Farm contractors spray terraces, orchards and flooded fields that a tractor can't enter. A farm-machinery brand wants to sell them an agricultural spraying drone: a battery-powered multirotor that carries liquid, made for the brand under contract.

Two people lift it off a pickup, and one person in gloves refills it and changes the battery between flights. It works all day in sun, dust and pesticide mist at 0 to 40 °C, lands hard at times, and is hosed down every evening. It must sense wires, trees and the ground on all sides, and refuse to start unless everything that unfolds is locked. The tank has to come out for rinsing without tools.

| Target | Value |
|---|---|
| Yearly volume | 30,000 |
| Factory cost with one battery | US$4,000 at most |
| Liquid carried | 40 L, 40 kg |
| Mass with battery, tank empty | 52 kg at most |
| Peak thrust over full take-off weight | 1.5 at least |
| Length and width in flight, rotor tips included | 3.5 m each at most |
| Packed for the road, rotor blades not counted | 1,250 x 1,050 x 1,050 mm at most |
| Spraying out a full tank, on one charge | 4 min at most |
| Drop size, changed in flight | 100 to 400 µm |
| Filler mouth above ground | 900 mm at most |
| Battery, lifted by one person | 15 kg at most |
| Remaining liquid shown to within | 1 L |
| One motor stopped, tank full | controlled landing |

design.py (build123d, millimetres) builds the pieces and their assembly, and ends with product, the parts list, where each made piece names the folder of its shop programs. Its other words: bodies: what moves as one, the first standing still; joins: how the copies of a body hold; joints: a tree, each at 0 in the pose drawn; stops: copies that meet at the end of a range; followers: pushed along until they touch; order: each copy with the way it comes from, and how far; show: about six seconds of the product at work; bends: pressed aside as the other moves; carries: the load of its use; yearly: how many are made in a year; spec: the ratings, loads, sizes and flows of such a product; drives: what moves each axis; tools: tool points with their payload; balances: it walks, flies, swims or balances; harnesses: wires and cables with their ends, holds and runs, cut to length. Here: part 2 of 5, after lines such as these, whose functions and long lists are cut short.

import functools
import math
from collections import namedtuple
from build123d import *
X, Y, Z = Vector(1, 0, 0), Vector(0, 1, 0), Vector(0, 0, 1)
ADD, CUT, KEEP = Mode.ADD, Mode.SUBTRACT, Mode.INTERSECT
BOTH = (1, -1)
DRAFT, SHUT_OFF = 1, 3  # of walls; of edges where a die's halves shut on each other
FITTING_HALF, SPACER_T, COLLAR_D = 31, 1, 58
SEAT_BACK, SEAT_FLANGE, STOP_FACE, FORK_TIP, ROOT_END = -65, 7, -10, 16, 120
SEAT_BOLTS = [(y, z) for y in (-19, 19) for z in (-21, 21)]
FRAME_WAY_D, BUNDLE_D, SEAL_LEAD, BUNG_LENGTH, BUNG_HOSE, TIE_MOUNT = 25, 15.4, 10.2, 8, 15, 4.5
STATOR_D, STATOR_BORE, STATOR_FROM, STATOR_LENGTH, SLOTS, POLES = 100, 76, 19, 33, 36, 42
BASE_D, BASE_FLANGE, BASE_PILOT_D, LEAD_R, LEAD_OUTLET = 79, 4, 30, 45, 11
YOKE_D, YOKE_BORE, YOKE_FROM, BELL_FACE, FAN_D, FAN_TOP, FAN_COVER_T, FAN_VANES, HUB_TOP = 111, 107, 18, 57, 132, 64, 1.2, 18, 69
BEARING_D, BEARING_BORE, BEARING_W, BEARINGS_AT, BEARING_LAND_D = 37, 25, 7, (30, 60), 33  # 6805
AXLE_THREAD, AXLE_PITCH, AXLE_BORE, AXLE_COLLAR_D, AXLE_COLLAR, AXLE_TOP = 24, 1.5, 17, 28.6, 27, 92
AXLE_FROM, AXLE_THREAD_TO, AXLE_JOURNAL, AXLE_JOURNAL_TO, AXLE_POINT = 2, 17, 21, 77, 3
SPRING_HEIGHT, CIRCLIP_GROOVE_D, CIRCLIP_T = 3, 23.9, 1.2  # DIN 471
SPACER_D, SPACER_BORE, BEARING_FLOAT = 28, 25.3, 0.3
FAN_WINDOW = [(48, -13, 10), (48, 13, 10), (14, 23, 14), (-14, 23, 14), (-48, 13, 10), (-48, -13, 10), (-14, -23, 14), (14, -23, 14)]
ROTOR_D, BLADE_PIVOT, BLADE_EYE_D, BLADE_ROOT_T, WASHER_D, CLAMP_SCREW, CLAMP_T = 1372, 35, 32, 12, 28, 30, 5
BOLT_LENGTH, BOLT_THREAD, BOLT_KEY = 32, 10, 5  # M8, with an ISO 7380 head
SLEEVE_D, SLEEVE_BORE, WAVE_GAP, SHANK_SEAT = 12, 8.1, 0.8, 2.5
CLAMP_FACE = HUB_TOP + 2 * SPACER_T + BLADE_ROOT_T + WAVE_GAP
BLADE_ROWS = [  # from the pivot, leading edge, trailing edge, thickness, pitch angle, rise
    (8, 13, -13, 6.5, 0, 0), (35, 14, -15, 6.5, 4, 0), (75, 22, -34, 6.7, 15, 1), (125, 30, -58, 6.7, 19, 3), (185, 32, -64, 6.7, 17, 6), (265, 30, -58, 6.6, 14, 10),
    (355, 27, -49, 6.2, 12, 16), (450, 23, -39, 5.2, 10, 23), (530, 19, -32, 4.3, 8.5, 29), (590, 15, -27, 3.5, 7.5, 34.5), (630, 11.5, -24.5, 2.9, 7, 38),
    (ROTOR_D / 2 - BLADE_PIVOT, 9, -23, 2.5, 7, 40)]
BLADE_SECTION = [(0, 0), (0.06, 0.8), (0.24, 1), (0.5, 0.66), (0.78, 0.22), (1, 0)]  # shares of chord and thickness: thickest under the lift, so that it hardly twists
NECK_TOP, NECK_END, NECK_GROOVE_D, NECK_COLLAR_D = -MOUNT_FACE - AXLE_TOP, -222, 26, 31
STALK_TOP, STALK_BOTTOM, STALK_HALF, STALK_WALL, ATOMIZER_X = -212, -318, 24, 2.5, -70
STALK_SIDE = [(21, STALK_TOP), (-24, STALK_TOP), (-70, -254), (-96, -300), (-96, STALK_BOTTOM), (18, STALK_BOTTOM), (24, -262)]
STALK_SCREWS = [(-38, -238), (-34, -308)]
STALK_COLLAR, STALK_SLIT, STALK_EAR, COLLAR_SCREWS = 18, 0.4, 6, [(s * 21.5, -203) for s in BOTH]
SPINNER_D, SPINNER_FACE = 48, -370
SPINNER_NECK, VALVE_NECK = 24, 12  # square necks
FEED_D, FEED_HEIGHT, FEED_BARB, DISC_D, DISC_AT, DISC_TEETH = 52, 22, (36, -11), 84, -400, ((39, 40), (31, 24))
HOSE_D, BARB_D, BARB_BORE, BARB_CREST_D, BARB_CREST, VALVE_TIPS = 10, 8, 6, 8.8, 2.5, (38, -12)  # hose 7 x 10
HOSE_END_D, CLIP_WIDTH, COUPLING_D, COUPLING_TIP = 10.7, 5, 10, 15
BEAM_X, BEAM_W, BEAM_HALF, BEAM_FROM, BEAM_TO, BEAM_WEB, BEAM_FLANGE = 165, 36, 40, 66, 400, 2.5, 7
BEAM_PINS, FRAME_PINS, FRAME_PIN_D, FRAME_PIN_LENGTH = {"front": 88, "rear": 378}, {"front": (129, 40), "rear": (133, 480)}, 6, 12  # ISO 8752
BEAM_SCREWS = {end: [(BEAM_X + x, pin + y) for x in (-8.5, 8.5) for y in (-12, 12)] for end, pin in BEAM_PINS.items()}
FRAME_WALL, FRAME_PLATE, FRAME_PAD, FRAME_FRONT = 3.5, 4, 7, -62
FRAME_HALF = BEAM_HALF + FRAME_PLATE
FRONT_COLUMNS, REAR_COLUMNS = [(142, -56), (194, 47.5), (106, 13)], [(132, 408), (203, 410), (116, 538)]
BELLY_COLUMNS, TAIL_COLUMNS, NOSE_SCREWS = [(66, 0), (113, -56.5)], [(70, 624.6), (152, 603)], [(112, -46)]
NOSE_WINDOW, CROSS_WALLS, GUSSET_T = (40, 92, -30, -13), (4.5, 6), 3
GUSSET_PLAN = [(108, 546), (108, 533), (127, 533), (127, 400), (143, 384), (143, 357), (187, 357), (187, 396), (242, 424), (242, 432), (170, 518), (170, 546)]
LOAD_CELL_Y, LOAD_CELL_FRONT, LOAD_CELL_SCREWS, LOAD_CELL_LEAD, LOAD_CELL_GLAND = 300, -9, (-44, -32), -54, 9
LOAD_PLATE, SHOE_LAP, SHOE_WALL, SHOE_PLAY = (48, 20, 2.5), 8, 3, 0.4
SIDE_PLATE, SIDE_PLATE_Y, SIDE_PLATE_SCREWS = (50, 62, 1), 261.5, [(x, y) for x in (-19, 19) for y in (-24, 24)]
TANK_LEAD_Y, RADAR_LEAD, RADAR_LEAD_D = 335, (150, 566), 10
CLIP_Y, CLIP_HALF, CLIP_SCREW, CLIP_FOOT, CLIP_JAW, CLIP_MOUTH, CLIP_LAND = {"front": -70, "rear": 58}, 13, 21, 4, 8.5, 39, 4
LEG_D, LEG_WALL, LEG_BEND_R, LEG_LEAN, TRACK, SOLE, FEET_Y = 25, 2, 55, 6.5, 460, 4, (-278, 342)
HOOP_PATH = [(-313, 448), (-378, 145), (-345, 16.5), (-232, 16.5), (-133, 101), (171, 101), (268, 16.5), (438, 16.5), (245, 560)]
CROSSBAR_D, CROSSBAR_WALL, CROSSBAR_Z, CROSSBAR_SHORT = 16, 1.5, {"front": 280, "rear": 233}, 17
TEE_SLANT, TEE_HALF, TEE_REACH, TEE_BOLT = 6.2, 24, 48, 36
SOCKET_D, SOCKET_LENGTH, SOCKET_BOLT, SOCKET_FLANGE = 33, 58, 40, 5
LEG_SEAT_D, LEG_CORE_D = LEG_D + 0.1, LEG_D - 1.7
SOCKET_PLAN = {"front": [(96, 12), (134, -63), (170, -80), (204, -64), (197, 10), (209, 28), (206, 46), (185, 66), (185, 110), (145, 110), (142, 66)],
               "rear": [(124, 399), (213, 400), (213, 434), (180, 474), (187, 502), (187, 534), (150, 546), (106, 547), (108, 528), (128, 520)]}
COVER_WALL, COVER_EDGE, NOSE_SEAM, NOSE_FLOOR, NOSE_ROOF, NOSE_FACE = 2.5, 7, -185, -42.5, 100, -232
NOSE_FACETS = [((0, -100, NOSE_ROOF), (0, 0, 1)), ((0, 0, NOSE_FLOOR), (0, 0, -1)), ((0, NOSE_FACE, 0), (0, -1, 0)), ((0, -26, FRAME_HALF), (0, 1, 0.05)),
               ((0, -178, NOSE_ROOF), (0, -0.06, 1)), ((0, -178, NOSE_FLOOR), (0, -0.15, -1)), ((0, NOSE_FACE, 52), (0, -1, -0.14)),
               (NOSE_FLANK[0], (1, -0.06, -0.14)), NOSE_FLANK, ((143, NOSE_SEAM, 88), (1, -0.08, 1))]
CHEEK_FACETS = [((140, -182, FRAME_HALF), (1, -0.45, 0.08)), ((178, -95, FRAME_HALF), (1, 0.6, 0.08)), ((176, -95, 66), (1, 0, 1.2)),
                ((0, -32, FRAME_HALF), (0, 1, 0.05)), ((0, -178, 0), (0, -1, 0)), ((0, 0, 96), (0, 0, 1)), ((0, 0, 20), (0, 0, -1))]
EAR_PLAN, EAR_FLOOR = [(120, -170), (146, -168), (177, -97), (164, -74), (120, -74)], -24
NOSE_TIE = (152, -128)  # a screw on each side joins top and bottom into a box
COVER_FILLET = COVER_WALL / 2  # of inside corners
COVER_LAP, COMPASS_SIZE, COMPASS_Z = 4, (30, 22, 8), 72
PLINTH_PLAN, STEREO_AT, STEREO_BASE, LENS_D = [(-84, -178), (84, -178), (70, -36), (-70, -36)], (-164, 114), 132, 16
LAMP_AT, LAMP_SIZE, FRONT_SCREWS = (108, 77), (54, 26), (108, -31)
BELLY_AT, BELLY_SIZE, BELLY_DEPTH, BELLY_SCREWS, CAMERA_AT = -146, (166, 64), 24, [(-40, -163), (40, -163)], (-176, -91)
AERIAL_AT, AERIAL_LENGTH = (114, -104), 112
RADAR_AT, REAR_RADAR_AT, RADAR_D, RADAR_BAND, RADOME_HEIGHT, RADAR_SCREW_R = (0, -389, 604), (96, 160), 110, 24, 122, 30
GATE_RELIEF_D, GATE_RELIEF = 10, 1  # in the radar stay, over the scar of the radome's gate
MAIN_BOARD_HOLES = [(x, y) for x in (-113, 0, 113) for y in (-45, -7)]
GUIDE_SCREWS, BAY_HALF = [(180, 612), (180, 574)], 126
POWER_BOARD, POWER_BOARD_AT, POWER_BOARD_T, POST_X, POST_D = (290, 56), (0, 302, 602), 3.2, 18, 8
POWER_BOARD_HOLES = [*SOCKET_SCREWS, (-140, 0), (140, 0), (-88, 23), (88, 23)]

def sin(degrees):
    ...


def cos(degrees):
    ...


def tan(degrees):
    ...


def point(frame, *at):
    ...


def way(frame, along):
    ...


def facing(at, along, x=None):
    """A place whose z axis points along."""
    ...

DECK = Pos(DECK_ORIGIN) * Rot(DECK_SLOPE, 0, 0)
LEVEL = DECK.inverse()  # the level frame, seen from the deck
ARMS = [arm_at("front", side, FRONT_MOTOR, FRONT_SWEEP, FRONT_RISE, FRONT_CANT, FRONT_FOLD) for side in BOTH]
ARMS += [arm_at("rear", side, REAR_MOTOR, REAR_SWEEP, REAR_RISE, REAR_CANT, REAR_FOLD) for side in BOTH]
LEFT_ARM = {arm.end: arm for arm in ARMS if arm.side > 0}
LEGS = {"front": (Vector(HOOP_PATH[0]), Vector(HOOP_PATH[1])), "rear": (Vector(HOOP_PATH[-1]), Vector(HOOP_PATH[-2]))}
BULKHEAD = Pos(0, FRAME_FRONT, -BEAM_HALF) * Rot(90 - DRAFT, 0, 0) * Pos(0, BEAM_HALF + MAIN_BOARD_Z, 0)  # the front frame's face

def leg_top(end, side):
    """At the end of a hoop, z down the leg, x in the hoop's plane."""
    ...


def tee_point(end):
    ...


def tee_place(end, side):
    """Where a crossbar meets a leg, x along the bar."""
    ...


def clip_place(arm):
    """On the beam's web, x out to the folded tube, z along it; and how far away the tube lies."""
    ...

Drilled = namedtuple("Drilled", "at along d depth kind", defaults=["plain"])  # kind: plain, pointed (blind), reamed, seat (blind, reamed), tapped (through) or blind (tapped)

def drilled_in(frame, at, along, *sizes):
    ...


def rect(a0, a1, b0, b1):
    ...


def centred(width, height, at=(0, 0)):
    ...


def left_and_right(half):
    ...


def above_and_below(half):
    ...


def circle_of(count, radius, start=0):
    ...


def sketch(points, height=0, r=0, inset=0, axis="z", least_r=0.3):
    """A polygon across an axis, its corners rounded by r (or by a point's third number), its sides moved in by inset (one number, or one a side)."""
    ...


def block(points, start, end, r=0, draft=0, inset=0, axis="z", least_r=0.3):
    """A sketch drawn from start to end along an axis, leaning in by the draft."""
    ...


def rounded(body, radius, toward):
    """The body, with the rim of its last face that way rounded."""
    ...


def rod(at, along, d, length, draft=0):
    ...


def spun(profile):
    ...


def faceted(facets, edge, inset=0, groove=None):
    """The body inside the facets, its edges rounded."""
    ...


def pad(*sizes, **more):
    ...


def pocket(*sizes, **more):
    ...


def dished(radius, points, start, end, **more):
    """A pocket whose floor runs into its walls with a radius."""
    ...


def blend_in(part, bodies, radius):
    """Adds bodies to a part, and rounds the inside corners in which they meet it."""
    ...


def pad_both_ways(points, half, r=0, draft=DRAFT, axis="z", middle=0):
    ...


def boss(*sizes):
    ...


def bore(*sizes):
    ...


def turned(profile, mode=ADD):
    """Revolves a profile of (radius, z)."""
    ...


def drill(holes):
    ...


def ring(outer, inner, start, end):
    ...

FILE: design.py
def make_motor_stator():
    with BuildPart() as part:
        with BuildSketch(Plane.XY.offset(STATOR_FROM)):
            Circle(STATOR_D / 2)
            Circle(STATOR_BORE / 2, mode=CUT)
            with PolarLocations(STATOR_D / 2, SLOTS, 180 / SLOTS):
                Rectangle(3, 1.6, mode=CUT)
        extrude(amount=STATOR_LENGTH)
        with BuildSketch(Plane.XY.offset(STATOR_FROM - 4)):  # the coils
            with PolarLocations(LEAD_R - 0.5, SLOTS):
                Rectangle(7, 6.2)
        extrude(amount=STATOR_LENGTH + 8)
        pad(centred(21, 7, (0, LEAD_R)), LEAD_OUTLET, STATOR_FROM - 3, r=3)  # the sleeved ends of the three phases
    return part.part


def make_motor_magnets():
    with BuildPart() as part:
        with BuildSketch(Plane.XY.offset(STATOR_FROM)):
            Circle(YOKE_BORE / 2 - 0.05)
            Circle(STATOR_D / 2 + 0.5, mode=CUT)
            with PolarLocations(STATOR_D / 2, POLES):
                Rectangle(5.6, 1, mode=CUT)
        extrude(amount=STATOR_LENGTH)
    return part.part


def make_motor_yoke():
    return ring(YOKE_D, YOKE_BORE, YOKE_FROM, BELL_FACE)


BELL_SPIGOT_D, BELL_SPIGOT, BEARING_SEAT_D = YOKE_BORE - 0.06, 4, BEARING_D - 0.02  # N7
BELL_THREADS = [hole for s in BOTH for hole in (Drilled((s * BLADE_PIVOT, 0, HUB_TOP - SHANK_SEAT), -Z, 8, 10.5, "tapped"), Drilled((0, s * CLAMP_SCREW, FAN_TOP), -Z, 5, 12, "tapped"))]
BELL_HOLES, SEAT_LEAD = [*(Drilled((s * BLADE_PIVOT, 0, HUB_TOP), -Z, SLEEVE_BORE, SHANK_SEAT) for s in BOTH), *BELL_THREADS], 0.4


def make_motor_bell(cast=False):
    """Hub, fan and blade seats in one; the fan draws air through the windings."""
    low, high = BEARINGS_AT
    stock, plate = 0.4 * cast, BELL_FACE + 3
    seat, land, lean = BEARING_SEAT_D / 2 - stock, BEARING_LAND_D / 2 - stock, 0.4 * cast
    mouths = [[(seat, z)] if cast else [(seat + SEAT_LEAD, z), (seat, z + side * SEAT_LEAD)] for z, side in ((low, 1), (HUB_TOP, -1))]
    with BuildPart() as part:
        turned([*mouths[0][::-1], (21, low), (21.7, BELL_FACE, 1.5), (50.3, BELL_FACE), (50.6, BELL_FACE - BELL_SPIGOT), (BELL_SPIGOT_D / 2 + stock, BELL_FACE - BELL_SPIGOT),
                (BELL_SPIGOT_D / 2 + stock + lean / 2, BELL_FACE), (FAN_D / 2, BELL_FACE), (FAN_D / 2 - 0.2, plate), (22, plate), (21.6, HUB_TOP), *mouths[1],
                (seat - lean, high + stock), (land - lean, high + stock), (land, low + BEARING_W - stock), (seat - lean, low + BEARING_W - stock)])
        add([Rot(0, 0, 360 * k / FAN_VANES) * block(rect(51, FAN_D / 2 - 1, -1.3, 1.3), plate - 1, FAN_TOP, draft=3) for k in range(FAN_VANES)])
        for side in BOTH:
            boss((side * BLADE_PIVOT, 0, plate - 1), Z, 22, HUB_TOP - plate + 1, 2)
            pad(rect(side * 20.5, side * 27, -4, 4), plate - 1, HUB_TOP - 0.5, draft=2)  # ties the blade's seat to the hub
            bore((side * BLADE_PIVOT, 0, HUB_TOP), -Z, 6.2, 13, 2)
            boss((0, side * CLAMP_SCREW, plate - 1), Z, 10, FAN_TOP - plate + 1, 3)
            boss((0, side * CLAMP_SCREW, plate - 1), -Z, 10, 5, 3)
        add([rod((x, y, plate + 1), -Z, 20, 4, 3) for x, y in circle_of(4, 34, 45)], mode=CUT)
        if not cast:
            drill(BELL_HOLES)
    return part.part


def make_fan_cover():
    with BuildPart() as part:
        with BuildSketch():
            Circle(FAN_D / 2)
            add(sketch(FAN_WINDOW), mode=CUT)
            with Locations((0, CLAMP_SCREW), (0, -CLAMP_SCREW)):
                Circle(5.5 / 2, mode=CUT)
        extrude(amount=FAN_COVER_T)
    return part.part


SPRING_AT, AXLE_RELIEF_D = BEARINGS_AT[1] + BEARING_W, 21.8
CIRCLIP_AT, CAP_DEPTH = SPRING_AT + SPRING_HEIGHT, AXLE_TOP - AXLE_JOURNAL_TO - 1
AXLE_HOLES = [Drilled((s * BEARING_BORE / 2, 0, 53), X * -s, 4, 6) for s in BOTH]  # for a hook spanner


def make_motor_axle():
    """A hollow stud, screwed into the base first: its journal centres the bell before the magnets reach the stator. Under the rear pods, hose and wires pass through it."""
    thread, journal, collar, relief, groove = AXLE_THREAD / 2, BEARING_BORE / 2 - 0.005, AXLE_COLLAR_D / 2, AXLE_RELIEF_D / 2, CIRCLIP_AT + CIRCLIP_T
    with BuildPart() as part:
        turned([(AXLE_BORE / 2, AXLE_FROM), (thread - 1, AXLE_FROM), (thread, AXLE_FROM + 1), (thread, AXLE_THREAD_TO), (relief, AXLE_THREAD_TO), (relief, AXLE_JOURNAL),
                (thread, AXLE_JOURNAL), (journal, AXLE_JOURNAL + 1), (journal, AXLE_COLLAR), (collar, AXLE_COLLAR), (collar, BEARINGS_AT[0]), (journal, BEARINGS_AT[0]),
                (journal, AXLE_JOURNAL_TO - 1), (thread, AXLE_JOURNAL_TO), (thread, AXLE_TOP - AXLE_POINT), (relief, AXLE_TOP - AXLE_POINT + 1), (relief, AXLE_TOP), (AXLE_BORE / 2, AXLE_TOP)])
        turned(rect(CIRCLIP_GROOVE_D / 2, collar, CIRCLIP_AT - 0.1, groove), CUT)
        drill(AXLE_HOLES)
    return part.part


SPACER_FROM, SPACER_TO = BEARINGS_AT[0] + BEARING_W, BEARINGS_AT[1] - BEARING_FLOAT


def make_bearing_sleeve():
    """Shorter than the bell's land: the second inner ring floats, and the spring alone sets the preload."""
    return ring(SPACER_D, SPACER_BORE, SPACER_FROM, SPACER_TO)


def make_circlip():
    with BuildPart() as part:
        with BuildSketch():
            with Locations((-0.6, 0)):
                Circle(14.4)
            with Locations((14, 0)):
                RectangleRounded(4.6, 10, 1.5)
            Circle(CIRCLIP_GROOVE_D / 2, mode=CUT)
            with Locations((14, 0)):
                Rectangle(6, 1.6, mode=CUT)
            with Locations((14.2, 2.8), (14.2, -2.8)):
                Circle(1, mode=CUT)
        extrude(amount=CIRCLIP_T)
    return part.part


def make_axle_cap():
    """z from the axle's end."""
    with BuildPart() as part:
        turned([(0, 0), (AXLE_THREAD / 2, 0), (AXLE_THREAD / 2, -CAP_DEPTH), (14.5, -CAP_DEPTH), (14.5, 1), (13, 3), (0, 3)])
        pocket(circle_of(6, 4.6), 3, 1)
    return part.part


CLAMP_HOLES = [hole for s in BOTH for hole in (Drilled((s * BLADE_PIVOT, 0, CLAMP_FACE + CLAMP_T), -Z, 8.1, 6), Drilled((0, s * CLAMP_SCREW, CLAMP_FACE + CLAMP_T), -Z, 5.5, 24))]


def make_blade_clamp(cast=False):
    top = CLAMP_FACE + CLAMP_T
    with BuildPart() as part:
        pad(left_and_right([(9, -38, 8), (22, -19, 14), (51, -15, 13), (51, 15, 13), (22, 19, 14), (9, 38, 8)]), CLAMP_FACE, top, draft=8)
        boss((0, 0, top - 1), Z, 46, 4, 30)
        for side in BOTH:
            boss((0, side * CLAMP_SCREW, CLAMP_FACE), -Z, 11, CLAMP_FACE - FAN_TOP - FAN_COVER_T, 1.5)
            bore((0, side * CLAMP_SCREW, top), -Z, 4.8, 14, 2)
        bore((0, 0, top + 4), -Z, 35, 10, 3)
        if not cast:
            drill(CLAMP_HOLES)
    return part.part


def bolt_profile(tip):
    """tip: the radius of the threaded end."""
    plain = BOLT_THREAD - BOLT_LENGTH
    return [(0, -BOLT_LENGTH), (tip - 0.5, -BOLT_LENGTH), (tip, 0.8 - BOLT_LENGTH), *([(tip, plain), (4, plain)] if tip < 4 else []), (4, 0), (7, 0), (7, 1.2), (6, 3), (4, 4.4), (0, 4.4)]


def make_blade_bolt():
    """Class 10.9. It clamps the sleeve on which the blade turns, with 12 kN; a wave washer sets the blade's friction."""
    with BuildPart() as part:
        turned(bolt_profile(4))
        pocket(circle_of(6, BOLT_KEY / 2 / cos(30)), 4.4, 1.6)
    return part.part


def make_blade_sleeve():
    return ring(SLEEVE_D, SLEEVE_BORE, HUB_TOP, CLAMP_FACE)


def make_blade_washer():
    """Just tight on the sleeve: it is captive, and the blade rubs on it and not the wave washer."""
    return ring(WASHER_D, SLEEVE_D - 0.08, 0, SPACER_T)


def blade_line(row, hand, skin):
    """Points from the leading to the trailing edge, on the upper skin (1), the camber line (0) or the lower skin (-1)."""
    x, lead, trail, thick, pitch, rise = row
    land = max(1.1, 5 - pitch / 2) if x < 100 else 1.1
    line = []
    for t, full in BLADE_SECTION:
        y = lead + (trail - lead) * t
        camber = (lead - trail) * pitch / 100 * t * (1 - t)
        line.append(Vector(x, hand * y, rise + y * tan(pitch) + camber + skin * (land + (thick - land) * full) / 2))
    return line


def blade_curve(row, hand, skin):
    return Edge.make_spline(blade_line(row, hand, skin), parameters=[0, 0.14, 0.36, 0.58, 0.81, 1])


def blade_vane(hand):
    """Twisted and cambered; hand 1 turns counter-clockwise, seen from above."""
    sections = []
    for row in BLADE_ROWS:
        upper, lower = (blade_curve(row, hand, skin) for skin in BOTH)
        sections.append(Face(Wire([upper, Edge.make_line(upper @ 1, lower @ 1), lower, Edge.make_line(lower @ 0, upper @ 0)])))
    with BuildPart() as vane:
        loft(sections)
    return vane.part


def blade(hand):
    with BuildPart() as part:
        add(blade_vane(hand))
        add([rod((0, 0, 0), Z * side, BLADE_EYE_D, BLADE_ROOT_T / 2, 2) for side in BOTH])
        cored = [rod((x, y, side * BLADE_ROOT_T / 2), Z * -side, 4.4, 4.5, 2) for x, y in circle_of(10, 11)[2:-1] for side in BOTH]
        cored += [block(above_and_below([(8.6, 2.6), (6.4, 6.2), (10.2, 9.8), (13.6, 4)])[::-1], side * BLADE_ROOT_T / 2, side * 1.5, 1.2, 2) for side in BOTH]
        add([rod((0, 0, -10), Z, SLEEVE_D + 0.2, 20), *cored], mode=CUT)
    return part.part


def make_blade_ccw():
    return blade(1)


def make_blade_cw():
    return blade(-1)


# ---------------------------------------------------------------- atomizer

NECK_BORE, NECK_THREAD, NECK_CORE_D, NECK_D, NECK_SPANNER = 16, 12, 22.4, 36, STALK_TOP - 6.5
NECK_HOLES = [Drilled((0, s * NECK_COLLAR_D / 2, NECK_SPANNER), Y * -s, 4, 9) for s in BOTH]  # for a hook spanner


def make_stalk_neck():
    """Screws over the lower rear axle and seats on its end; the stalk's shells close in its groove."""
    thread, top = AXLE_THREAD / 2, NECK_TOP + CAP_DEPTH
    with BuildPart() as part:
        turned([(NECK_BORE / 2, NECK_TOP), (NECK_CORE_D / 2, NECK_TOP), (NECK_CORE_D / 2, top - NECK_THREAD), (thread, top - NECK_THREAD), (thread, top),
                (NECK_COLLAR_D / 2, top), (NECK_COLLAR_D / 2, NECK_TOP - 3), (NECK_D / 2, NECK_TOP - 8),
                (NECK_D / 2, NECK_TOP - 30), (NECK_COLLAR_D / 2, NECK_TOP - 48), (NECK_COLLAR_D / 2, STALK_TOP + 0.2), (NECK_GROOVE_D / 2, STALK_TOP + 0.2),
                (NECK_GROOVE_D / 2, STALK_TOP - 3), (NECK_COLLAR_D / 2, STALK_TOP - 3), (NECK_COLLAR_D / 2, NECK_END), (NECK_BORE / 2, NECK_END)])
        drill(NECK_HOLES)
    return part.part


def stalk_skin(side, inset=0):
    rows = ((0, 0), (STALK_HALF - 5 - inset / 2, 0.3), (STALK_HALF - inset, 5 - inset / 2))
    return Solid.make_loft([sketch(STALK_SIDE, side * y, 9, inset + more, "y").outer_wire() for y, more in rows], ruled=True)


def stalk_room(side):
    room = stalk_skin(side, STALK_WALL)
    return room.fillet(STALK_WALL, [edge for edge in room.edges().filter_by(Plane.XZ) if abs(edge.center().Y) > 1])


def stalk_shell(side):
    """The two shells close round the valve and the atomizer motor; their slit collar clamps the neck at any angle."""
    with BuildPart() as part:
        boss((0, 0, STALK_TOP - 5), Z, NECK_D, STALK_COLLAR + 5)
        for x, z in COLLAR_SCREWS:
            pad(rect(x / 2, x, z - 3, z + 3), 0, side * STALK_EAR, draft=DRAFT, axis="y")
            boss((x, 0, z), Y * side, 9, STALK_EAR, DRAFT)
            bore((x, 0, z), Y * side, 4.3, STALK_EAR, -0.55)
        bore((0, 0, STALK_TOP), Z, NECK_COLLAR_D, STALK_COLLAR)
        pocket(rect(-30, 30, side * STALK_SLIT, side * -30), STALK_TOP - 6, STALK_TOP + STALK_COLLAR)
        add(stalk_skin(side))
        add(stalk_room(side), mode=CUT)
        for x, z in STALK_SCREWS:
            boss((x, 0, z), Y * side, 10 if side > 0 else 6, STALK_HALF - 1, -DRAFT)
            if side > 0:
                bore((x, STALK_WALL, z), Y, 6.4, STALK_HALF, -DRAFT)
                bore((x, 0, z), Y, 3.2, STALK_WALL)
            else:
                bore((x, 0, z), -Y, 2.45, 11, 0.55)
        bore((0, 0, STALK_TOP - 4), Z, NECK_GROOVE_D, 8)
        for x, flats in ((0, VALVE_NECK), (ATOMIZER_X, SPINNER_NECK)):
            pocket(centred(flats + 0.3, 8, (x, STALK_BOTTOM)), 0, side * flats / 2, draft=0.55, axis="y")
    return part.part


def make_stalk_shell():
    return stalk_shell(-1)


def make_stalk_cover():
    return stalk_shell(1)


def barb(tip, out):
    """The crest behind which a hose's clip sits."""
    add(facing(tip, out) * spun([(BARB_BORE / 2, 0), (BARB_D / 2, 0), (BARB_CREST_D / 2, -BARB_CREST), (BARB_BORE / 2, -BARB_CREST)]))


def make_hose_end():
    """The stretch of hose that lies on a barb, and swells over its crest."""
    with BuildPart() as part:
        turned([(BARB_D / 2, 0), (BARB_CREST_D / 2, -BARB_CREST), (BARB_D / 2, -BARB_CREST), (BARB_D / 2, -BARB_CREST - CLIP_WIDTH), (HOSE_END_D / 2, -BARB_CREST - CLIP_WIDTH),
                (HOSE_END_D / 2, -BARB_CREST), (HOSE_END_D / 2 + 0.2, 0.5 - BARB_CREST), (HOSE_D / 2, 0)])
    return part.part


def make_hose_clip():
    r = HOSE_END_D / 2 - 0.1
    with BuildPart() as part:
        turned(rect(r, r + 0.7, -BARB_CREST - CLIP_WIDTH, -BARB_CREST))
        pad(rect(r, r + 4, -1.3, 1.3), -BARB_CREST - CLIP_WIDTH, -BARB_CREST)
        pocket(rect(0, r + 5, -0.6, 0.6), -BARB_CREST - CLIP_WIDTH, -BARB_CREST)
    return part.part


def coupling_nose(play):
    """With the bead behind which the socket's latch drops."""
    return [(COUPLING_D / 2 + play + bead, z) for bead, z in ((0, -10), (0, -7), (0.6, -5), (0.6, -4), (0, -4), (0, 0))]


def make_hose_coupling():
    """Clicks into the flow meter's outlet, which shuts when it is drawn."""
    with BuildPart() as part:
        turned([(BARB_BORE / 2, -10), *coupling_nose(-0.05), (8, 0), (8, 6, 1), (BARB_D / 2, 6), (BARB_D / 2, COUPLING_TIP), (BARB_BORE / 2, COUPLING_TIP)])
        barb((0, 0, COUPLING_TIP), Z)
    return part.part


def make_valve():
    """From the stalk's underside."""
    top, low = VALVE_TIPS
    with BuildPart() as part:
        turned([(BARB_BORE / 2, low), (BARB_D / 2, low), (BARB_D / 2, -3), (9, -3), (9, -0.1), (BARB_D / 2, -0.1), (BARB_D / 2, 3), (10, 3), (10, 30),
                (BARB_D / 2, 30), (BARB_D / 2, top), (BARB_BORE / 2, top)])
        barb((0, 0, top), Z)
        barb((0, 0, low), -Z)
        pad(centred(VALVE_NECK, VALVE_NECK), -1, 4)
        bore((0, 0, -2), Z, BARB_BORE, 7)
        pad(rect(-27, -7, -10, 10), 8, 30, r=2)
    return part.part


def make_atomizer_motor():
    """From its face, which looks down."""
    top = STALK_BOTTOM - SPINNER_FACE
    with BuildPart() as part:
        turned([(3.05, 0), (SPINNER_D / 2, 0), (SPINNER_D / 2, 22), (SPINNER_D / 2 + 1.5, 23), (SPINNER_D / 2 + 1.5, top - 0.1, 2), (10, top - 0.1), (10, top + 3),
                (17, top + 3), (17, top + 6), (0, top + 6), (0, 36.1), (14.1, 36.1), (14.1, 9.9), (3.05, 9.9)])
        pad(centred(SPINNER_NECK, SPINNER_NECK), top - 1, top + 4, r=2)
        drill([Drilled((0, s * 15, 0), Z, 3, 7) for s in BOTH])
    return part.part


SHAFT_END = DISC_AT - SPINNER_FACE


def make_atomizer_rotor():
    with BuildPart() as part:
        turned([(0, SHAFT_END), (3, SHAFT_END), (3, 10), (14, 10), (14, 36), (0, 36)])
        pocket(rect(2.5, 4, -4, 4), SHAFT_END, SHAFT_END + 10)
        bore((0, 0, SHAFT_END), Z, 3, 8)
    return part.part


def make_feed_ring():
    """Leads the liquid onto the middle of the disc."""
    with BuildPart() as part:
        boss((0, 0, FEED_BARB[1]), Z, FEED_D, -FEED_BARB[1], 2)
        boss((0, 0, FEED_BARB[1]), -Z, FEED_D, FEED_HEIGHT + FEED_BARB[1], 2)
        boss((20, 0, FEED_BARB[1]), X, BARB_D, FEED_BARB[0] - 20)
        barb((FEED_BARB[0], 0, FEED_BARB[1]), X)
        add(rounded(rod((0, 0, -FEED_HEIGHT), Z, FEED_D - 5, FEED_HEIGHT - 2.5, DRAFT), 1.3, Z), mode=CUT)
        blend_in(part, [rod((0, 0, -2), -Z, 13, 15, DRAFT)], 1.3)  # keeps the liquid off the shaft
        bore((0, 0, 0), -Z, 8.6, 18, DRAFT)
        bore((FEED_BARB[0], 0, FEED_BARB[1]), -X, BARB_BORE, 16, 0.6)
        drill([Drilled((0, s * 15, 0), -Z, 3.4, 3) for s in BOTH])
    return part.part


def make_atomizer_disc():
    """Two rings of teeth break up the film; a flat in the hub takes the torque."""
    with BuildPart() as part:
        turned([(1.7, -2.5), (DISC_D / 2 - 0.3, -2.5), (DISC_D / 2, 0), (5.6, 0), (5.3, 9), (1.7, 9)])
        add([Rot(0, 0, 360 * k / count) * block(centred(3.4, 2.2, (radius, 0)), -1, 5, draft=2) for radius, count in DISC_TEETH for k in range(count)])
        add(rod((0, 0, 0), Z, 6.1, 9) - block(rect(2.55, 4, -4, 4), 0, 9), mode=CUT)
    return part.part


# ---------------------------------------------------------------- centre frame

def seat_pad(end, height, *xs):
    """Points of the left hinge seat's pad at that height of the deck, and the pad's lean."""
    seat = LEVEL * LEFT_ARM[end].hinge * Pos(SEAT_BACK, 0, 0)
    at, n = seat.position, way(seat, X)
    return [(x, at.Y - (n.X * (x - at.X) + n.Z * (height - at.Z)) / n.Y) for x in xs], abs(math.degrees(math.asin(n.Z)))


@functools.cache
def frame_skin(end, share=0):
    """A frame's outside (share 0) or its room (1). The front frame is open below and the rear one above."""
    rim = -BEAM_HALF if end == "front" else BEAM_HALF
    if end == "front":
        seat, lean = seat_pad(end, rim, 160.5, 217)
        half = [(seat[0][0] + (FRAME_FRONT - seat[0][1]) * (seat[1][0] - seat[0][0]) / (seat[1][1] - seat[0][1]), FRAME_FRONT), seat[1], (189, 62), (189, 125), (141, 125), (141, 66), (92, 5, 40)]
        first, walls = 0, {5: CROSS_WALLS[0], 6: CROSS_WALLS[1], 7: CROSS_WALLS[0], 13: CROSS_WALLS[0]}
    else:
        seat, lean = seat_pad(end, rim, 252, 174)
        half = [(BAY_HALF, 532), (BAY_HALF, 400), (141, 385), (141, 341), (189, 341), (189, 396), *seat, (177, 586), (136, 630)]
        first, walls = 6, {}
    on_pad = [k in (first, 2 * len(half) - 2 - first) for k in range(2 * len(half))]
    return block(left_and_right(half), rim, math.copysign(FRAME_HALF - share * FRAME_PLATE, -rim), 6, [lean if p else DRAFT for p in on_pad],
                 [share * (FRAME_PAD / cos(lean) if p else walls.get(k, FRAME_WALL)) for k, p in enumerate(on_pad)])


def columns(end, spots, screw):
    """Bosses that run from a frame's open rim to its plate."""
    rim = -BEAM_HALF if end == "front" else BEAM_HALF
    return [(Pos(at) * block(circle_of(8, screw / 2 + 2.2, 22.5), rim, -rim * 1.02, draft=-0.52)) & frame_skin(end, 0.2) for at in left_and_right(spots)]


def beam_mouths(end):
    return block(rect(-250, 250, 110, 150), -BEAM_HALF, 50, draft=-SHUT_OFF) if end == "front" else block(rect(-250, 250, 320, 356), BEAM_HALF, -50, draft=-SHUT_OFF)


def seat_holes(end):
    return [drilled_in(LEVEL * arm.hinge, (SEAT_BACK, y, z), -X, d, FRAME_PAD + 1) for arm in ARMS if arm.end == end for y, z, d in [(0, 0, FRAME_WAY_D), *((*at, 6.6) for at in SEAT_BOLTS)]]


FRONT_CELL = Pos(0, LOAD_CELL_FRONT, FRAME_HALF)
REAR_CELLS = {side: Pos(side * BEAM_X, LOAD_CELL_Y, BEAM_HALF) * Rot(0, 0, 90) for side in BOTH}
FRONT_FRAME_HOLES = [*seat_holes("front"),
                     *(Drilled((x, y, FRAME_HALF), -Z, 5.5, 5) for x, y in left_and_right(BEAM_SCREWS["front"])),
                     *(Drilled((s * BEAM_X, BEAM_PINS["front"], FRAME_HALF), -Z, FRAME_PIN_D, 5) for s in BOTH),
                     *(Drilled((x, y, -BEAM_HALF), Z, FRAME_PIN_D, 10, "pointed") for x, y in left_and_right([FRAME_PINS["front"]])),
                     *(Drilled((x, y, -BEAM_HALF), Z, 5, 13, "blind") for x, y in left_and_right(FRONT_COLUMNS)),
                     *(Drilled((x, y, -BEAM_HALF), Z, 4, 10, "blind") for x, y in left_and_right(BELLY_COLUMNS)),
                     *(Drilled((x, y, FRAME_HALF), -Z, 4, 9, "tapped") for x, y in left_and_right(NOSE_SCREWS)),
                     *(drilled_in(FRONT_CELL, (x, 0, 0), -Z, 4, 9, "tapped") for x in LOAD_CELL_SCREWS),
                     drilled_in(FRONT_CELL, (LOAD_CELL_LEAD, 0, 0), -Z, 7, 5),
                     *(drilled_in(BULKHEAD, (x, y, 0), -Z, 3, 10.5, "tapped") for x, y in MAIN_BOARD_HOLES)]


def nose_windows(start=FRAME_FRONT - 1):
    """The leads' ways into the nose; the wall's edge under them carries the arms' bending."""
    near, far, low, high = NOSE_WINDOW
    return [block(rect(side * near, side * far, low, high), FRAME_FRONT + 8, start, r=8, draft=-2, axis="y") for side in BOTH]


def make_front_frame(cast=False):
    with BuildPart() as part:
        add(frame_skin("front"))
        add(frame_skin("front", 1), mode=CUT)
        add(beam_mouths("front"), mode=CUT)
        add(columns("front", FRONT_COLUMNS, 5) + columns("front", BELLY_COLUMNS, 4) + columns("front", [FRAME_PINS["front"]], FRAME_PIN_D))
        pad(rect(-3, 3, FRAME_FRONT + 2, FRAME_FRONT + 6.5), -BEAM_HALF, BEAM_HALF + 1, r=1, draft=[0, -DRAFT, -DRAFT, -DRAFT])
        add([block(rect(x - 1.8, x + 1.8, FRAME_FRONT + 3, 2), BEAM_HALF + 1, 26, draft=2) for x in (-76, -16, 16, 76)])
        add([rod((x, y, BEAM_HALF + 1), -Z, 9, 5, 3) for x, y in [*left_and_right(NOSE_SCREWS), *((x, LOAD_CELL_FRONT) for x in LOAD_CELL_SCREWS)]])
        add(nose_windows(), mode=CUT)
        if not cast:
            drill(FRONT_FRAME_HOLES)
    return part.part


POWER_SEAT = LEVEL * Pos(POWER_BOARD_AT)


def bay_wall(side):
    """On the wall of the battery bay, z toward the battery, at the guide's screws."""
    inward = Vector(-side * cos(DRAFT), 0, -sin(DRAFT))
    spots = [point(LEVEL, 0, y, z) for y, z in GUIDE_SCREWS]
    return [facing((side * (BAY_HALF + (BEAM_HALF - p.Z) * tan(DRAFT)), p.Y, p.Z), inward, Y) for p in spots]


REAR_FRAME_HOLES = [*seat_holes("rear"),
                    *(Drilled((x, y, -FRAME_HALF), Z, 5.5, 5) for x, y in left_and_right(BEAM_SCREWS["rear"])),
                    *(Drilled((s * BEAM_X, BEAM_PINS["rear"], -FRAME_HALF), Z, FRAME_PIN_D, 5) for s in BOTH),
                    *(Drilled((x, y, BEAM_HALF), -Z, FRAME_PIN_D, 10, "pointed") for x, y in left_and_right([FRAME_PINS["rear"]])),
                    *(Drilled((x, y, z), along, 5, 14, "blind") for x, y in left_and_right(REAR_COLUMNS) for z, along in ((BEAM_HALF, -Z), (-FRAME_HALF, Z))),
                    *(Drilled((x, y, z), along, 4, 10, "blind") for x, y in left_and_right(TAIL_COLUMNS) for z, along in ((BEAM_HALF, -Z), (-FRAME_HALF, Z))),
                    *(drilled_in(POWER_SEAT, (x, y, 0), -Z, 3, 7, "blind") for x, y in POWER_BOARD_HOLES),
                    *(drilled_in(spot, (0, 0, 0), -Z, 4, 8, "tapped") for s in BOTH for spot in bay_wall(s)),
                    Drilled((*RADAR_LEAD, -FRAME_HALF), Z, RADAR_LEAD_D, 5)]


def make_rear_frame(cast=False):
    with BuildPart() as part:
        add(frame_skin("rear"))
        add(frame_skin("rear", 1), mode=CUT)
        add(beam_mouths("rear"), mode=CUT)
        add(columns("rear", REAR_COLUMNS, 5) + columns("rear", TAIL_COLUMNS, 4) + columns("rear", [FRAME_PINS["rear"]], FRAME_PIN_D))
        for x, y in POWER_BOARD_HOLES:
            top = point(POWER_SEAT, x, y, 0)
            add(rod((top.X, top.Y - 1, -BEAM_HALF - 1), Z, 9.5, 40, 2).split(Plane(POWER_SEAT), Keep.BOTTOM))
        for side in BOTH:  # pads behind the battery guides
            pad(rect(side * (BAY_HALF + 2), side * (BAY_HALF + 6.5), 442, 465), BEAM_HALF, -BEAM_HALF - 1, r=1, draft=[-DRAFT, -DRAFT, -DRAFT, 0])
        if not cast:
            drill(REAR_FRAME_HOLES)
    return part.part


GUSSET_HOLES = [*REAR_COLUMNS, *BEAM_SCREWS["rear"]]
LAP_PINS = {end: [FRAME_PINS[end], (BEAM_X, y)] for end, y in BEAM_PINS.items()}  # in the front sockets and the gussets


def make_gusset():
    with BuildPart() as part:
        with BuildSketch():
            add(sketch(GUSSET_PLAN, r=3))
            with Locations(*GUSSET_HOLES):
                Circle(5.5 / 2, mode=CUT)
            with Locations(*LAP_PINS["rear"]):
                Circle(FRAME_PIN_D / 2, mode=CUT)
        extrude(amount=GUSSET_T, dir=Z)
    return part.part


BEAM_SECTION = centred(BEAM_W, 2 * BEAM_HALF)


def beam_room(side):
    """The outer web is thicker, for the threads of the arm clips."""
    return rect(side * (BEAM_WEB - BEAM_W / 2), side * (BEAM_W / 2 - CLIP_LAND), BEAM_FLANGE - BEAM_HALF, BEAM_HALF - BEAM_FLANGE)


def beam_holes(side):
    beam = Pos(-side * BEAM_X, 0, 0)
    return [*(Drilled((x - BEAM_X, y, s * BEAM_HALF), Z * -s, 5, BEAM_FLANGE + 1, "tapped") for s in BOTH for spots in BEAM_SCREWS.values() for x, y in spots),
            *(Drilled((0, y, s * BEAM_HALF), Z * -s, FRAME_PIN_D, BEAM_FLANGE + 1) for s in BOTH for y in BEAM_PINS.values()),
            *(drilled_in(beam * REAR_CELLS[side], (x, 0, 0), -Z, 4, BEAM_FLANGE + 1, "tapped") for x in LOAD_CELL_SCREWS),
            drilled_in(beam * REAR_CELLS[side], (LOAD_CELL_LEAD, 0, 0), -Z, 7, BEAM_FLANGE + 1),
            *([Drilled((0, TANK_LEAD_Y, -BEAM_HALF), Z, 16, BEAM_FLANGE + 1, "tapped")] if side > 0 else []),
            *(Drilled((side * BEAM_W / 2, SIDE_PLATE_Y + y, z), X * -side, 3, CLIP_LAND + 1, "tapped") for y, z in SIDE_PLATE_SCREWS),
            *(drilled_in(beam * LEVEL * clip_place(arm)[0], (0, s * CLIP_SCREW, 0), -X, 4, CLIP_LAND + 1, "tapped") for arm in ARMS if arm.side == side for s in BOTH)]

def side_beam(side):
    with BuildPart() as part:
        pad(BEAM_SECTION, BEAM_FROM, BEAM_TO, r=3, axis="y")
        pocket(beam_room(side), BEAM_FROM, BEAM_TO, r=4, axis="y")
        drill(beam_holes(side))
    return part.part


def make_left_beam():
    return side_beam(1)


def make_right_beam():
    return side_beam(-1)


def make_side_plate():
    with BuildPart() as part:
        with BuildSketch():
            RectangleRounded(*SIDE_PLATE[:2], 4)
            with Locations(*SIDE_PLATE_SCREWS):
                Circle(3.4 / 2, mode=CUT)
        extrude(amount=SIDE_PLATE[2])
    return part.part


def make_tank_socket():
    """M12 to IEC 61076-2-101; z out of the beam."""
    with BuildPart() as part:
        turned([(0, -9), (8, -9), (8, 0), (7.5, 0), (7.5, 12), (6, 12), (6, 3), (4.1, 3), (4.1, 12), (0, 12)])
        pad(circle_of(6, 11), 0, 3)
    return part.part


def make_load_cell(height, width=LOAD_PLATE[0]):
    """A bending beam, screwed down at one end, with its load plate over the origin."""
    with BuildPart() as part:
        extrude(sketch([(-60, 0), (-25, 0), (-25, 1.5), (8, 1.5), (8, 8), (-60, 8)], axis="y"), 8, both=True)
        boss((0, 0, 8), Z, 12, height - 9)
        boss((LOAD_CELL_LEAD, 0, 0), -Z, 6, LOAD_CELL_GLAND)  # leads the cable through the frame
        pad(centred(width, LOAD_PLATE[1]), height - LOAD_PLATE[2], height, r=4)
        add([rod((x, -9, 4.75), Y, 4, 18) for x in (-18, -11)], mode=CUT)
        drill([Drilled((x, 0, 0), Z, 4.5, 9) for x in LOAD_CELL_SCREWS])
    return part.part


# ---------------------------------------------------------------- landing gear

HOOP_HOLES = [Drilled(at + Z.cross(knee - top).normalized() * (LEG_D / 2), (knee - top).cross(Z), d, LEG_D + 1)
              for end, (top, knee) in LEGS.items() for at, d in ((top + (knee - top).normalized() * SOCKET_BOLT, 4.5), (tee_point(end), 5.5))]


def make_landing_hoop():
    corners = [Vector(p) for p in HOOP_PATH]
    with BuildPart() as part:
        with BuildLine() as path:
            FilletPolyline(*corners, radius=LEG_BEND_R)
        with BuildSketch(Plane(corners[0], x_dir=Z, z_dir=corners[1] - corners[0])):
            Circle(LEG_D / 2)
            Circle(LEG_D / 2 - LEG_WALL, mode=CUT)
        sweep(path=path.wire())
        drill(HOOP_HOLES)
    return part.part


def socket_screws(end, side):
    """On the underside of a leg socket's flange, in the deck's frame."""
    spots = [*FRONT_COLUMNS, *BEAM_SCREWS[end]] if end == "front" else REAR_COLUMNS
    return [(side * x, y, -(BEAM_HALF if end == "front" else FRAME_HALF) - SOCKET_FLANGE) for x, y in spots]


def socket_deck(end, side):
    """The face on which a leg socket is screwed, seen from the leg."""
    return leg_top(end, side).inverse() * DECK * Pos(0, 0, -(BEAM_HALF if end == "front" else FRAME_HALF))


def socket_holes(end, side):
    return [Drilled((0, 0, SOCKET_LENGTH), -Z, LEG_SEAT_D, SOCKET_LENGTH, "seat"), Drilled((SOCKET_D / 2 + 3, 0, SOCKET_BOLT), -X, 4.5, SOCKET_D + 6),
            *(drilled_in(socket_deck(end, side), (x, y, 0), -Z, 5.5, SOCKET_FLANGE + 1) for x, y, _ in socket_screws(end, side)),
            *(drilled_in(socket_deck(end, side), (side * x, y, 0), -Z, FRAME_PIN_D, SOCKET_FLANGE + 1) for x, y in LAP_PINS[end] if end == "front")]


def leg_socket(end, side, cast=False):
    """A flange that closes the frame's corner, with a ribbed socket along the leg."""
    deck = socket_deck(end, side)
    plan = [(side * x, y) for x, y in SOCKET_PLAN[end]]
    drop = SOCKET_FLANGE / -way(deck, Z).Z
    with BuildPart() as part:
        boss((0, 0, SOCKET_LENGTH), -Z, SOCKET_D, SOCKET_LENGTH + 30, -0.6)
        for x, y in ((150, 0), (188, 5)) if end == "front" else ((150, 450), (188, 450)):
            toe = point(deck, side * x, y, 0)
            reach = math.hypot(toe.X, toe.Y)
            rib = block([(13, -60), (reach + 2, -60), (reach, toe.Z + drop - 1), (13, SOCKET_LENGTH - 28)], -5, 5, axis="y") & block(rect(0, 99, -1.5, 1.5), SOCKET_LENGTH - 28, -60, draft=-DRAFT)
            add(Rot(0, 0, math.degrees(math.atan2(toe.Y, toe.X))) * rib)
        split(bisect_by=Plane(deck * Pos(0, 0, -1)), keep=Keep.BOTTOM)
        loft([deck * sketch(plan, r=6), Pos(0, 0, drop) * deck * sketch(plan, r=6, inset=0.4)], ruled=True)
        bore((0, 0, 0), Z, LEG_CORE_D, SOCKET_LENGTH, -0.55)
        add(rod((0, 0, 1), -Z, LEG_D - 3, 30, 2).split(Plane(deck * Pos(0, 0, -4)), Keep.BOTTOM), mode=CUT)
        if not cast:
            drill(socket_holes(end, side))
    return part.part


def make_front_left_socket(cast=False):
    return leg_socket("front", 1, cast)


def make_front_right_socket(cast=False):
    return leg_socket("front", -1, cast)


def make_rear_left_socket(cast=False):
    return leg_socket("rear", 1, cast)


def make_rear_right_socket(cast=False):
    return leg_socket("rear", -1, cast)


TEE_BAR = Rot(0, -TEE_SLANT, 0)  # the crossbar, seen from the leg
TEE_CORE = ((TEE_REACH + 2, 0, 3.5), -X, 12, TEE_REACH - 14, 1.5)
TEE_HOLES = [Drilled((0, 0, TEE_HALF), -Z, LEG_SEAT_D, 2 * TEE_HALF + 1, "reamed"),
             drilled_in(TEE_BAR, (TEE_REACH, 0, 0), -X, CROSSBAR_D + 0.25, TEE_REACH - 6), *(drilled_in(TEE_BAR, (x, -17, 0), Y, 4.5, 35) for x in (0, TEE_BOLT))]


def make_tee(cast=False):
    """z along the leg."""
    with BuildPart() as part:
        Cylinder(LEG_D / 2 + 3.2, 2 * TEE_HALF)
        add(TEE_BAR * rod((0, 0, 0), X, CROSSBAR_D + 6.4, TEE_REACH))
        add([TEE_BAR * block([(10, -22), (TEE_REACH - 6, -9), (TEE_REACH - 6, 9), (15, 21)], 0, side * 1.5, axis="y") for side in BOTH])
        for side in BOTH:
            boss((0, 0, 0), Y * side, 10, 16.5, DRAFT)
            boss(point(TEE_BAR, TEE_BOLT, 0, 0), Y * side, 10, 12, DRAFT)
        for side in BOTH:
            bore((0, 0, 0), Z * side, LEG_CORE_D, TEE_HALF, -0.55)
        bore(*TEE_CORE)
        if not cast:
            drill(TEE_HOLES)
    return part.part


HANGER_X = (REAR_RADAR_AT[0], REAR_RADAR_AT[0] - RADAR_BAND - RADOME_HEIGHT)
HANGER_BOLT, HANGER_DROP = 12, CROSSBAR_Z["rear"] - REAR_RADAR_AT[1]


def crossbar_half(end):
    return round(tee_place(end, 1).position.X - CROSSBAR_SHORT, 1)


def crossbar_holes(end):
    across = way(tee_place(end, 1), Y)
    spots = [(X * (s * (tee_place(end, 1).position.X - TEE_BOLT)), across) for s in BOTH]
    spots += [(X * (x + s * HANGER_BOLT), Y) for x, s in zip(HANGER_X, BOTH) if end == "rear"]
    return [Drilled(at - along * (CROSSBAR_D / 2), along, 4.5, CROSSBAR_D + 1) for at, along in spots]


def crossbar(end):
    with BuildPart() as part:
        with BuildSketch(Plane.YZ):
            Circle(CROSSBAR_D / 2)
            Circle(CROSSBAR_D / 2 - CROSSBAR_WALL, mode=CUT)
        extrude(amount=crossbar_half(end), both=True)
        drill(crossbar_holes(end))
    return part.part


def make_front_crossbar():
    return crossbar("front")


def make_rear_crossbar():
    return crossbar("rear")


def make_foot():
    """A rubber shoe that springs over the hoop; z along the tube."""
    low = -LEG_D / 2 - SOLE + 0.1
    with BuildPart() as part:
        pad_both_ways(left_and_right([(12, low), (17, -6), (16, 9), (9, 16)]), 18, r=3)
        Cylinder(LEG_D / 2, 40, mode=CUT)
        pocket(rect(-9, 9, 0, 20), -20, 20)
    return part.part


HANGER_HOLES = [Drilled((-12, HANGER_DROP, HANGER_BOLT), X, 4.5, 25)]


def hanger(plan, cast):
    """Hangs from the rear crossbar; z along the radar's axis, away from it."""
    with BuildPart() as part:
        pad(plan, 0, 8, draft=2)
        pocket(plan, 8, 3, draft=2, inset=2.8)
        pad(centred(24, 24, (0, HANGER_DROP)), 0, 20, r=8, draft=0.6)
        bore((0, HANGER_DROP, 0), Z, CROSSBAR_D + 0.1, 20, -0.6)
        if not cast:
            drill(HANGER_HOLES)
    return part.part


RADAR_SCREWS = circle_of(3, RADAR_SCREW_R, 90)


def make_radar_hanger(cast=False):
    with BuildPart() as part:
        add(hanger(left_and_right([(46, -44, 34), (44, 24, 20), (10, HANGER_DROP, 4)]), cast))
        drill([Drilled((0, 0, 0), Z, 14, 4), *(Drilled((x, y, 0), Z, 4.5, 4) for x, y in RADAR_SCREWS)])
    return part.part


def make_radar_stay(cast=False):
    with BuildPart() as part:
        add(hanger(left_and_right([(15, -14, 12), (9, HANGER_DROP, 4)]), cast))
        bore((0, 0, 0), Z, GATE_RELIEF_D, GATE_RELIEF, 30)
    return part.part


# ---------------------------------------------------------------- nose and tail

PLINTH = LEVEL * Pos(RADAR_AT)
STEREO = facing((0, *STEREO_AT), -Y, X)
STEREO_TABS = [(s * 44, -6, -22) for s in BOTH]


@functools.cache
def nose_skin(inset=0):
    return faceted(NOSE_FACETS, COVER_EDGE, inset)


@functools.cache
def nose_top_skin(inset=0):
    """The nose above the frame, with its cheeks and the plinth of the radar."""
    plinth = block(PLINTH_PLAN, 90, 150, 8, [DRAFT, 6, 6, 6], inset).split(Plane(PLINTH * Pos(0, 0, -inset)), Keep.BOTTOM)
    cheeks = faceted(CHEEK_FACETS, COVER_EDGE, inset).split(Plane.XY.offset(FRAME_HALF))
    with BuildPart() as skin:
        add(nose_skin(inset))
        split(bisect_by=Plane.XY.offset(FRAME_HALF))
        if inset:
            add([rounded(plinth, COVER_FILLET, way(PLINTH, Z)), cheeks])
        else:
            blend_in(skin, [plinth], COVER_FILLET)
            blend_in(skin, [cheeks], COVER_FILLET)
    return skin.part


def make_nose_top():
    with BuildPart() as part:
        add(nose_top_skin())
        blend_in(part, [rod(point(STEREO, s * STEREO_BASE / 2, 0, 8), -Y, LENS_D + 6, 12, 2) for s in BOTH], COVER_FILLET / 2)
        add(nose_top_skin(COVER_WALL), mode=CUT)
        pocket(rect(-200, 200, -300, NOSE_SEAM), FRAME_HALF, 102, draft=-0.6)
        for x, y in left_and_right(NOSE_SCREWS):
            well = rod((x, y, FRAME_HALF), Z, 13, NOSE_ROOF - FRAME_HALF - 1, -DRAFT) + block(rect(x - 0.6, x + 0.6, y, y + 30), FRAME_HALF, NOSE_ROOF, draft=-0.55)
            blend_in(part, (well & nose_top_skin(COVER_WALL / 2)).solids(), COVER_FILLET)
        for x, y in left_and_right([NOSE_TIE]):
            add((rod((x, y, FRAME_HALF), Z, 13, 56, -DRAFT) + block(rect(x, 1.2 * x, y - 0.6, y + 0.6), FRAME_HALF, NOSE_ROOF, draft=-0.55)) & nose_top_skin(COVER_WALL / 2))
        for x, y in left_and_right([*NOSE_SCREWS, NOSE_TIE]):
            bore((x, y, FRAME_HALF + COVER_WALL), Z, 9, 60, -DRAFT)
            bore((x, y, FRAME_HALF), Z, 4.5, 3)
        for at in STEREO_TABS:
            add(rod(point(STEREO, at), Z, 6, 40, -DRAFT).split(Plane(PLINTH * Pos(0, 0, -1)), Keep.BOTTOM))
            bore(point(STEREO, at), Z, 2.3, 10)
        add([rod(point(STEREO, s * STEREO_BASE / 2, 0, 8), -Y, LENS_D + 0.2, 14, -DRAFT) for s in BOTH], mode=CUT)
        add([rod(point(PLINTH, x, y, -COVER_WALL / 2) - Z * 5, Z, d, 10) for x, y, d in [(0, 0, 14), *((*at, 5) for at in RADAR_SCREWS)]], mode=CUT)
    return part.part


@functools.cache
def nose_bottom_skin(inset=0):
    ears = [block([(side * x, y) for x, y in EAR_PLAN], FRAME_HALF, EAR_FLOOR + inset, r=COVER_EDGE, draft=2, inset=inset) for side in BOTH]
    with BuildPart() as skin:
        add(nose_skin(inset))
        split(bisect_by=Plane.XY.offset(FRAME_HALF), keep=Keep.BOTTOM)
        if inset:
            add([rounded(ear, COVER_FILLET, -Z) for ear in ears])
        else:
            blend_in(skin, ears, COVER_FILLET)
    return skin.part


NOSE_BOTTOM_HOLES = [Drilled((s * FRONT_SCREWS[0], NOSE_SEAM + 1, FRONT_SCREWS[1]), Y, 2.3, 14) for s in BOTH]
BELLY_WAY = (0, -140)


def make_nose_bottom(cast=False):
    """Its floor runs on under the front frame and closes it."""
    with BuildPart() as part:
        add(nose_bottom_skin())
        add(nose_bottom_skin(COVER_WALL), mode=CUT)
        for side in BOTH:
            pad(centred(6, 15, (side * FRONT_SCREWS[0], NOSE_SEAM + 6)), NOSE_FLOOR + 2, FRONT_SCREWS[1] + 4, r=1, draft=DRAFT)
        pocket(rect(-200, 200, -300, NOSE_SEAM), FRAME_HALF, -50, draft=-0.6)
        pocket(rect(-200, 200, FRAME_FRONT - 3, 0), FRAME_HALF, -50, draft=-0.6)
        pad(left_and_right([(122, FRAME_FRONT - 8), (122, -48), (92, 5)]), NOSE_FLOOR, NOSE_FLOOR + COVER_WALL)
        for x, y in left_and_right([NOSE_TIE]):
            add((rod((x, y, FRAME_HALF), -Z, 8, 70, -0.55) + block(rect(x, 1.2 * x, y - 0.6, y + 0.6), FRAME_HALF, EAR_FLOOR, draft=-0.55)) & nose_bottom_skin(COVER_WALL / 2))
            bore((x, y, FRAME_HALF), -Z, 3.3, 12, 0.55)
            bore((x, y, FRAME_HALF - 14), -Z, 3.6, 60, -0.55)
        for x, y in BELLY_SCREWS:
            boss((x, y, NOSE_FLOOR + 1), Z, 6.4, 9, DRAFT)
            bore((x, y, NOSE_FLOOR), Z, 2.3, 10)
        add([rod((x, y, NOSE_FLOOR), Z, d, 3) for x, y, d in [(*BELLY_WAY, 24), *((*at, 4.5) for at in left_and_right(BELLY_COLUMNS)), *((*at, 8.4) for at in left_and_right([AERIAL_AT]))]], mode=CUT)
        if not cast:
            drill(NOSE_BOTTOM_HOLES)
    return part.part


def make_front_cover():
    """Carries the lamps; two screws and two tongues under the roof hold it."""
    with BuildPart() as part:
        add(nose_skin())
        add(nose_skin(COVER_WALL), mode=CUT)
        split(bisect_by=Plane.XZ.offset(-NOSE_SEAM))
        for inside, start, end in ((COVER_WALL / 2, -COVER_WALL, 0), (-0.3, -1, COVER_LAP)):  # a rim that laps the seam, on a bead of sealant
            band = block(centred(400, 400), NOSE_SEAM + start, NOSE_SEAM + end, axis="y")
            add((nose_skin(-2) & band) - nose_skin(inside))
        for side in BOTH:
            at = Vector(side * FRONT_SCREWS[0], NOSE_SEAM + 0.7, FRONT_SCREWS[1])
            add(rod(at, -Y, 12, 50, -DRAFT) & nose_skin(COVER_WALL / 2))
            bore(at - Y * COVER_WALL, -Y, 7.6, 50, -DRAFT)
            bore(at, -Y, 3.2, 3)
            pocket(centred(*LAMP_SIZE, (side * LAMP_AT[0], LAMP_AT[1])), NOSE_FACE - 1, NOSE_FACE + 3, r=11, inset=1.9, axis="y")
            pad(rect(side * 92, side * 108, 94.5, 96.8), NOSE_FACE + 2, NOSE_SEAM + 6, draft=0.6, axis="y")
            pad(rect(side * 91, side * 109, 95.5, 98), NOSE_SEAM - 24, NOSE_SEAM, draft=0.6, axis="y")
    return part.part


def make_lamp():
    """Twin LED lamp; z out of the cover's face."""
    with BuildPart() as part:
        pad(centred(*LAMP_SIZE), 0, 3, r=11, draft=15)
        pad(centred(*LAMP_SIZE), 0, -14, r=11, inset=2)
        add([rod((s * 12, 0, 3), -Z, 15, 2) for s in BOTH], mode=CUT)
    return part.part


def make_lamp_lens():
    with BuildPart() as part:
        turned([(0, 1), (7.4, 1), (7.4, 4.5, 2.5), (0, 4.5)])
    return part.part


def make_stereo_camera():
    """z along its view."""
    with BuildPart() as part:
        pad(centred(148, 18), -8, 9, r=7)
        for side in BOTH:
            boss((side * STEREO_BASE / 2, 0, 9), Z, LENS_D - 0.4, 9)
            bore((side * STEREO_BASE / 2, 0, 18), -Z, 11, 2, 40)
        for x, y, z in STEREO_TABS:
            pad(rect(x - 5, x + 5, z - 5, -6), y - 2, y, axis="y")
            bore((x, y, z), -Y, 3.2, 2)
    return part.part


BELLY_PLAN, BELLY_FLOOR = centred(*BELLY_SIZE, (0, BELLY_AT)), NOSE_FLOOR - BELLY_DEPTH
DOWN_STEREO = facing((0, BELLY_AT + 16, BELLY_FLOOR + COVER_WALL + 9), -Z, X)
GIMBAL = Pos(0, *CAMERA_AT)
GIMBAL_SCREWS = [(24, CAMERA_AT[0] + y) for y in (8, 26)]


def make_ground_camera():
    """The stereo pair that looks down."""
    with BuildPart() as part:
        pad(centred(118, 18), -6, 9, r=7)
        for side in BOTH:
            boss((side * 48, 0, 9), Z, LENS_D - 0.4, 6)
            bore((side * 48, 0, 15), -Z, 11, 2, 40)
        drill([Drilled((s * 33, 0, 9), -Z, 3, 7) for s in BOTH])
    return part.part


def make_camera_bracket():
    """The black pan under the nose, with the ground camera in it and the gimbal below."""
    with BuildPart() as part:
        pad(BELLY_PLAN, NOSE_FLOOR, BELLY_FLOOR, r=12, draft=[3, 30, 3, 30])
        dished(COVER_FILLET, BELLY_PLAN, NOSE_FLOOR, BELLY_FLOOR + COVER_WALL, r=12, draft=[3, 30, 3, 30], inset=COVER_WALL)
        for x, y in BELLY_SCREWS:
            boss((x, y, NOSE_FLOOR), -Z, 10.4, BELLY_DEPTH - 1, -DRAFT)
            bore((x, y, NOSE_FLOOR - COVER_WALL), -Z, 6.4, BELLY_DEPTH, -DRAFT)
            bore((x, y, NOSE_FLOOR), -Z, 3.2, 3)
        holes = [*((s * x, DOWN_STEREO.position.Y, d) for s in BOTH for x, d in ((48, LENS_D), (33, 3.4))), *((*at, 3.4) for at in GIMBAL_SCREWS), (24, CAMERA_AT[0] + 17, 11)]
        add([rod((x, y, BELLY_FLOOR), Z, d, 3) for x, y, d in holes], mode=CUT)
    return part.part


def make_gimbal_stator():
    top = BELLY_FLOOR - CAMERA_AT[1]
    with BuildPart() as part:
        boss((18, 0, 0), X, 28, 12)
        pad([(-8, 0), (10, 0), (31, top - 8), (31, top), (2, top)], 19, 29, axis="x")
        bore((18, 0, 0), X, 10.1, 8)
        bore((22, 0, 0), X, 20.2, 4.2)
        drill([Drilled((x, y - CAMERA_AT[0], top), -Z, 3, 7) for x, y in GIMBAL_SCREWS])
    return part.part


def make_gimbal_rotor():
    with BuildPart() as part:
        boss((14, 0, 0), X, 26, 3.8)
        boss((14, 0, 0), X, 10, 10)
        boss((22.1, 0, 0), X, 20, 4)
        boss((14, 0, 0), -X, 6, 6)
        pocket(rect(-3, 3, 2.5, 4), 7, 14, axis="x")
    return part.part


def make_pilot_camera():
    with BuildPart() as part:
        pad(centred(30, 28), -16, 14, r=9, axis="x")
        boss((0, -14, 0), -Y, 18, 7)
        bore((0, -21, 0), Y, 13, 2, 40)
        add(rod((14, 0, 0), -X, 6.05, 7) - block(rect(-3, 3, 2.52, 4), 6, 14, axis="x"), mode=CUT)
    return part.part
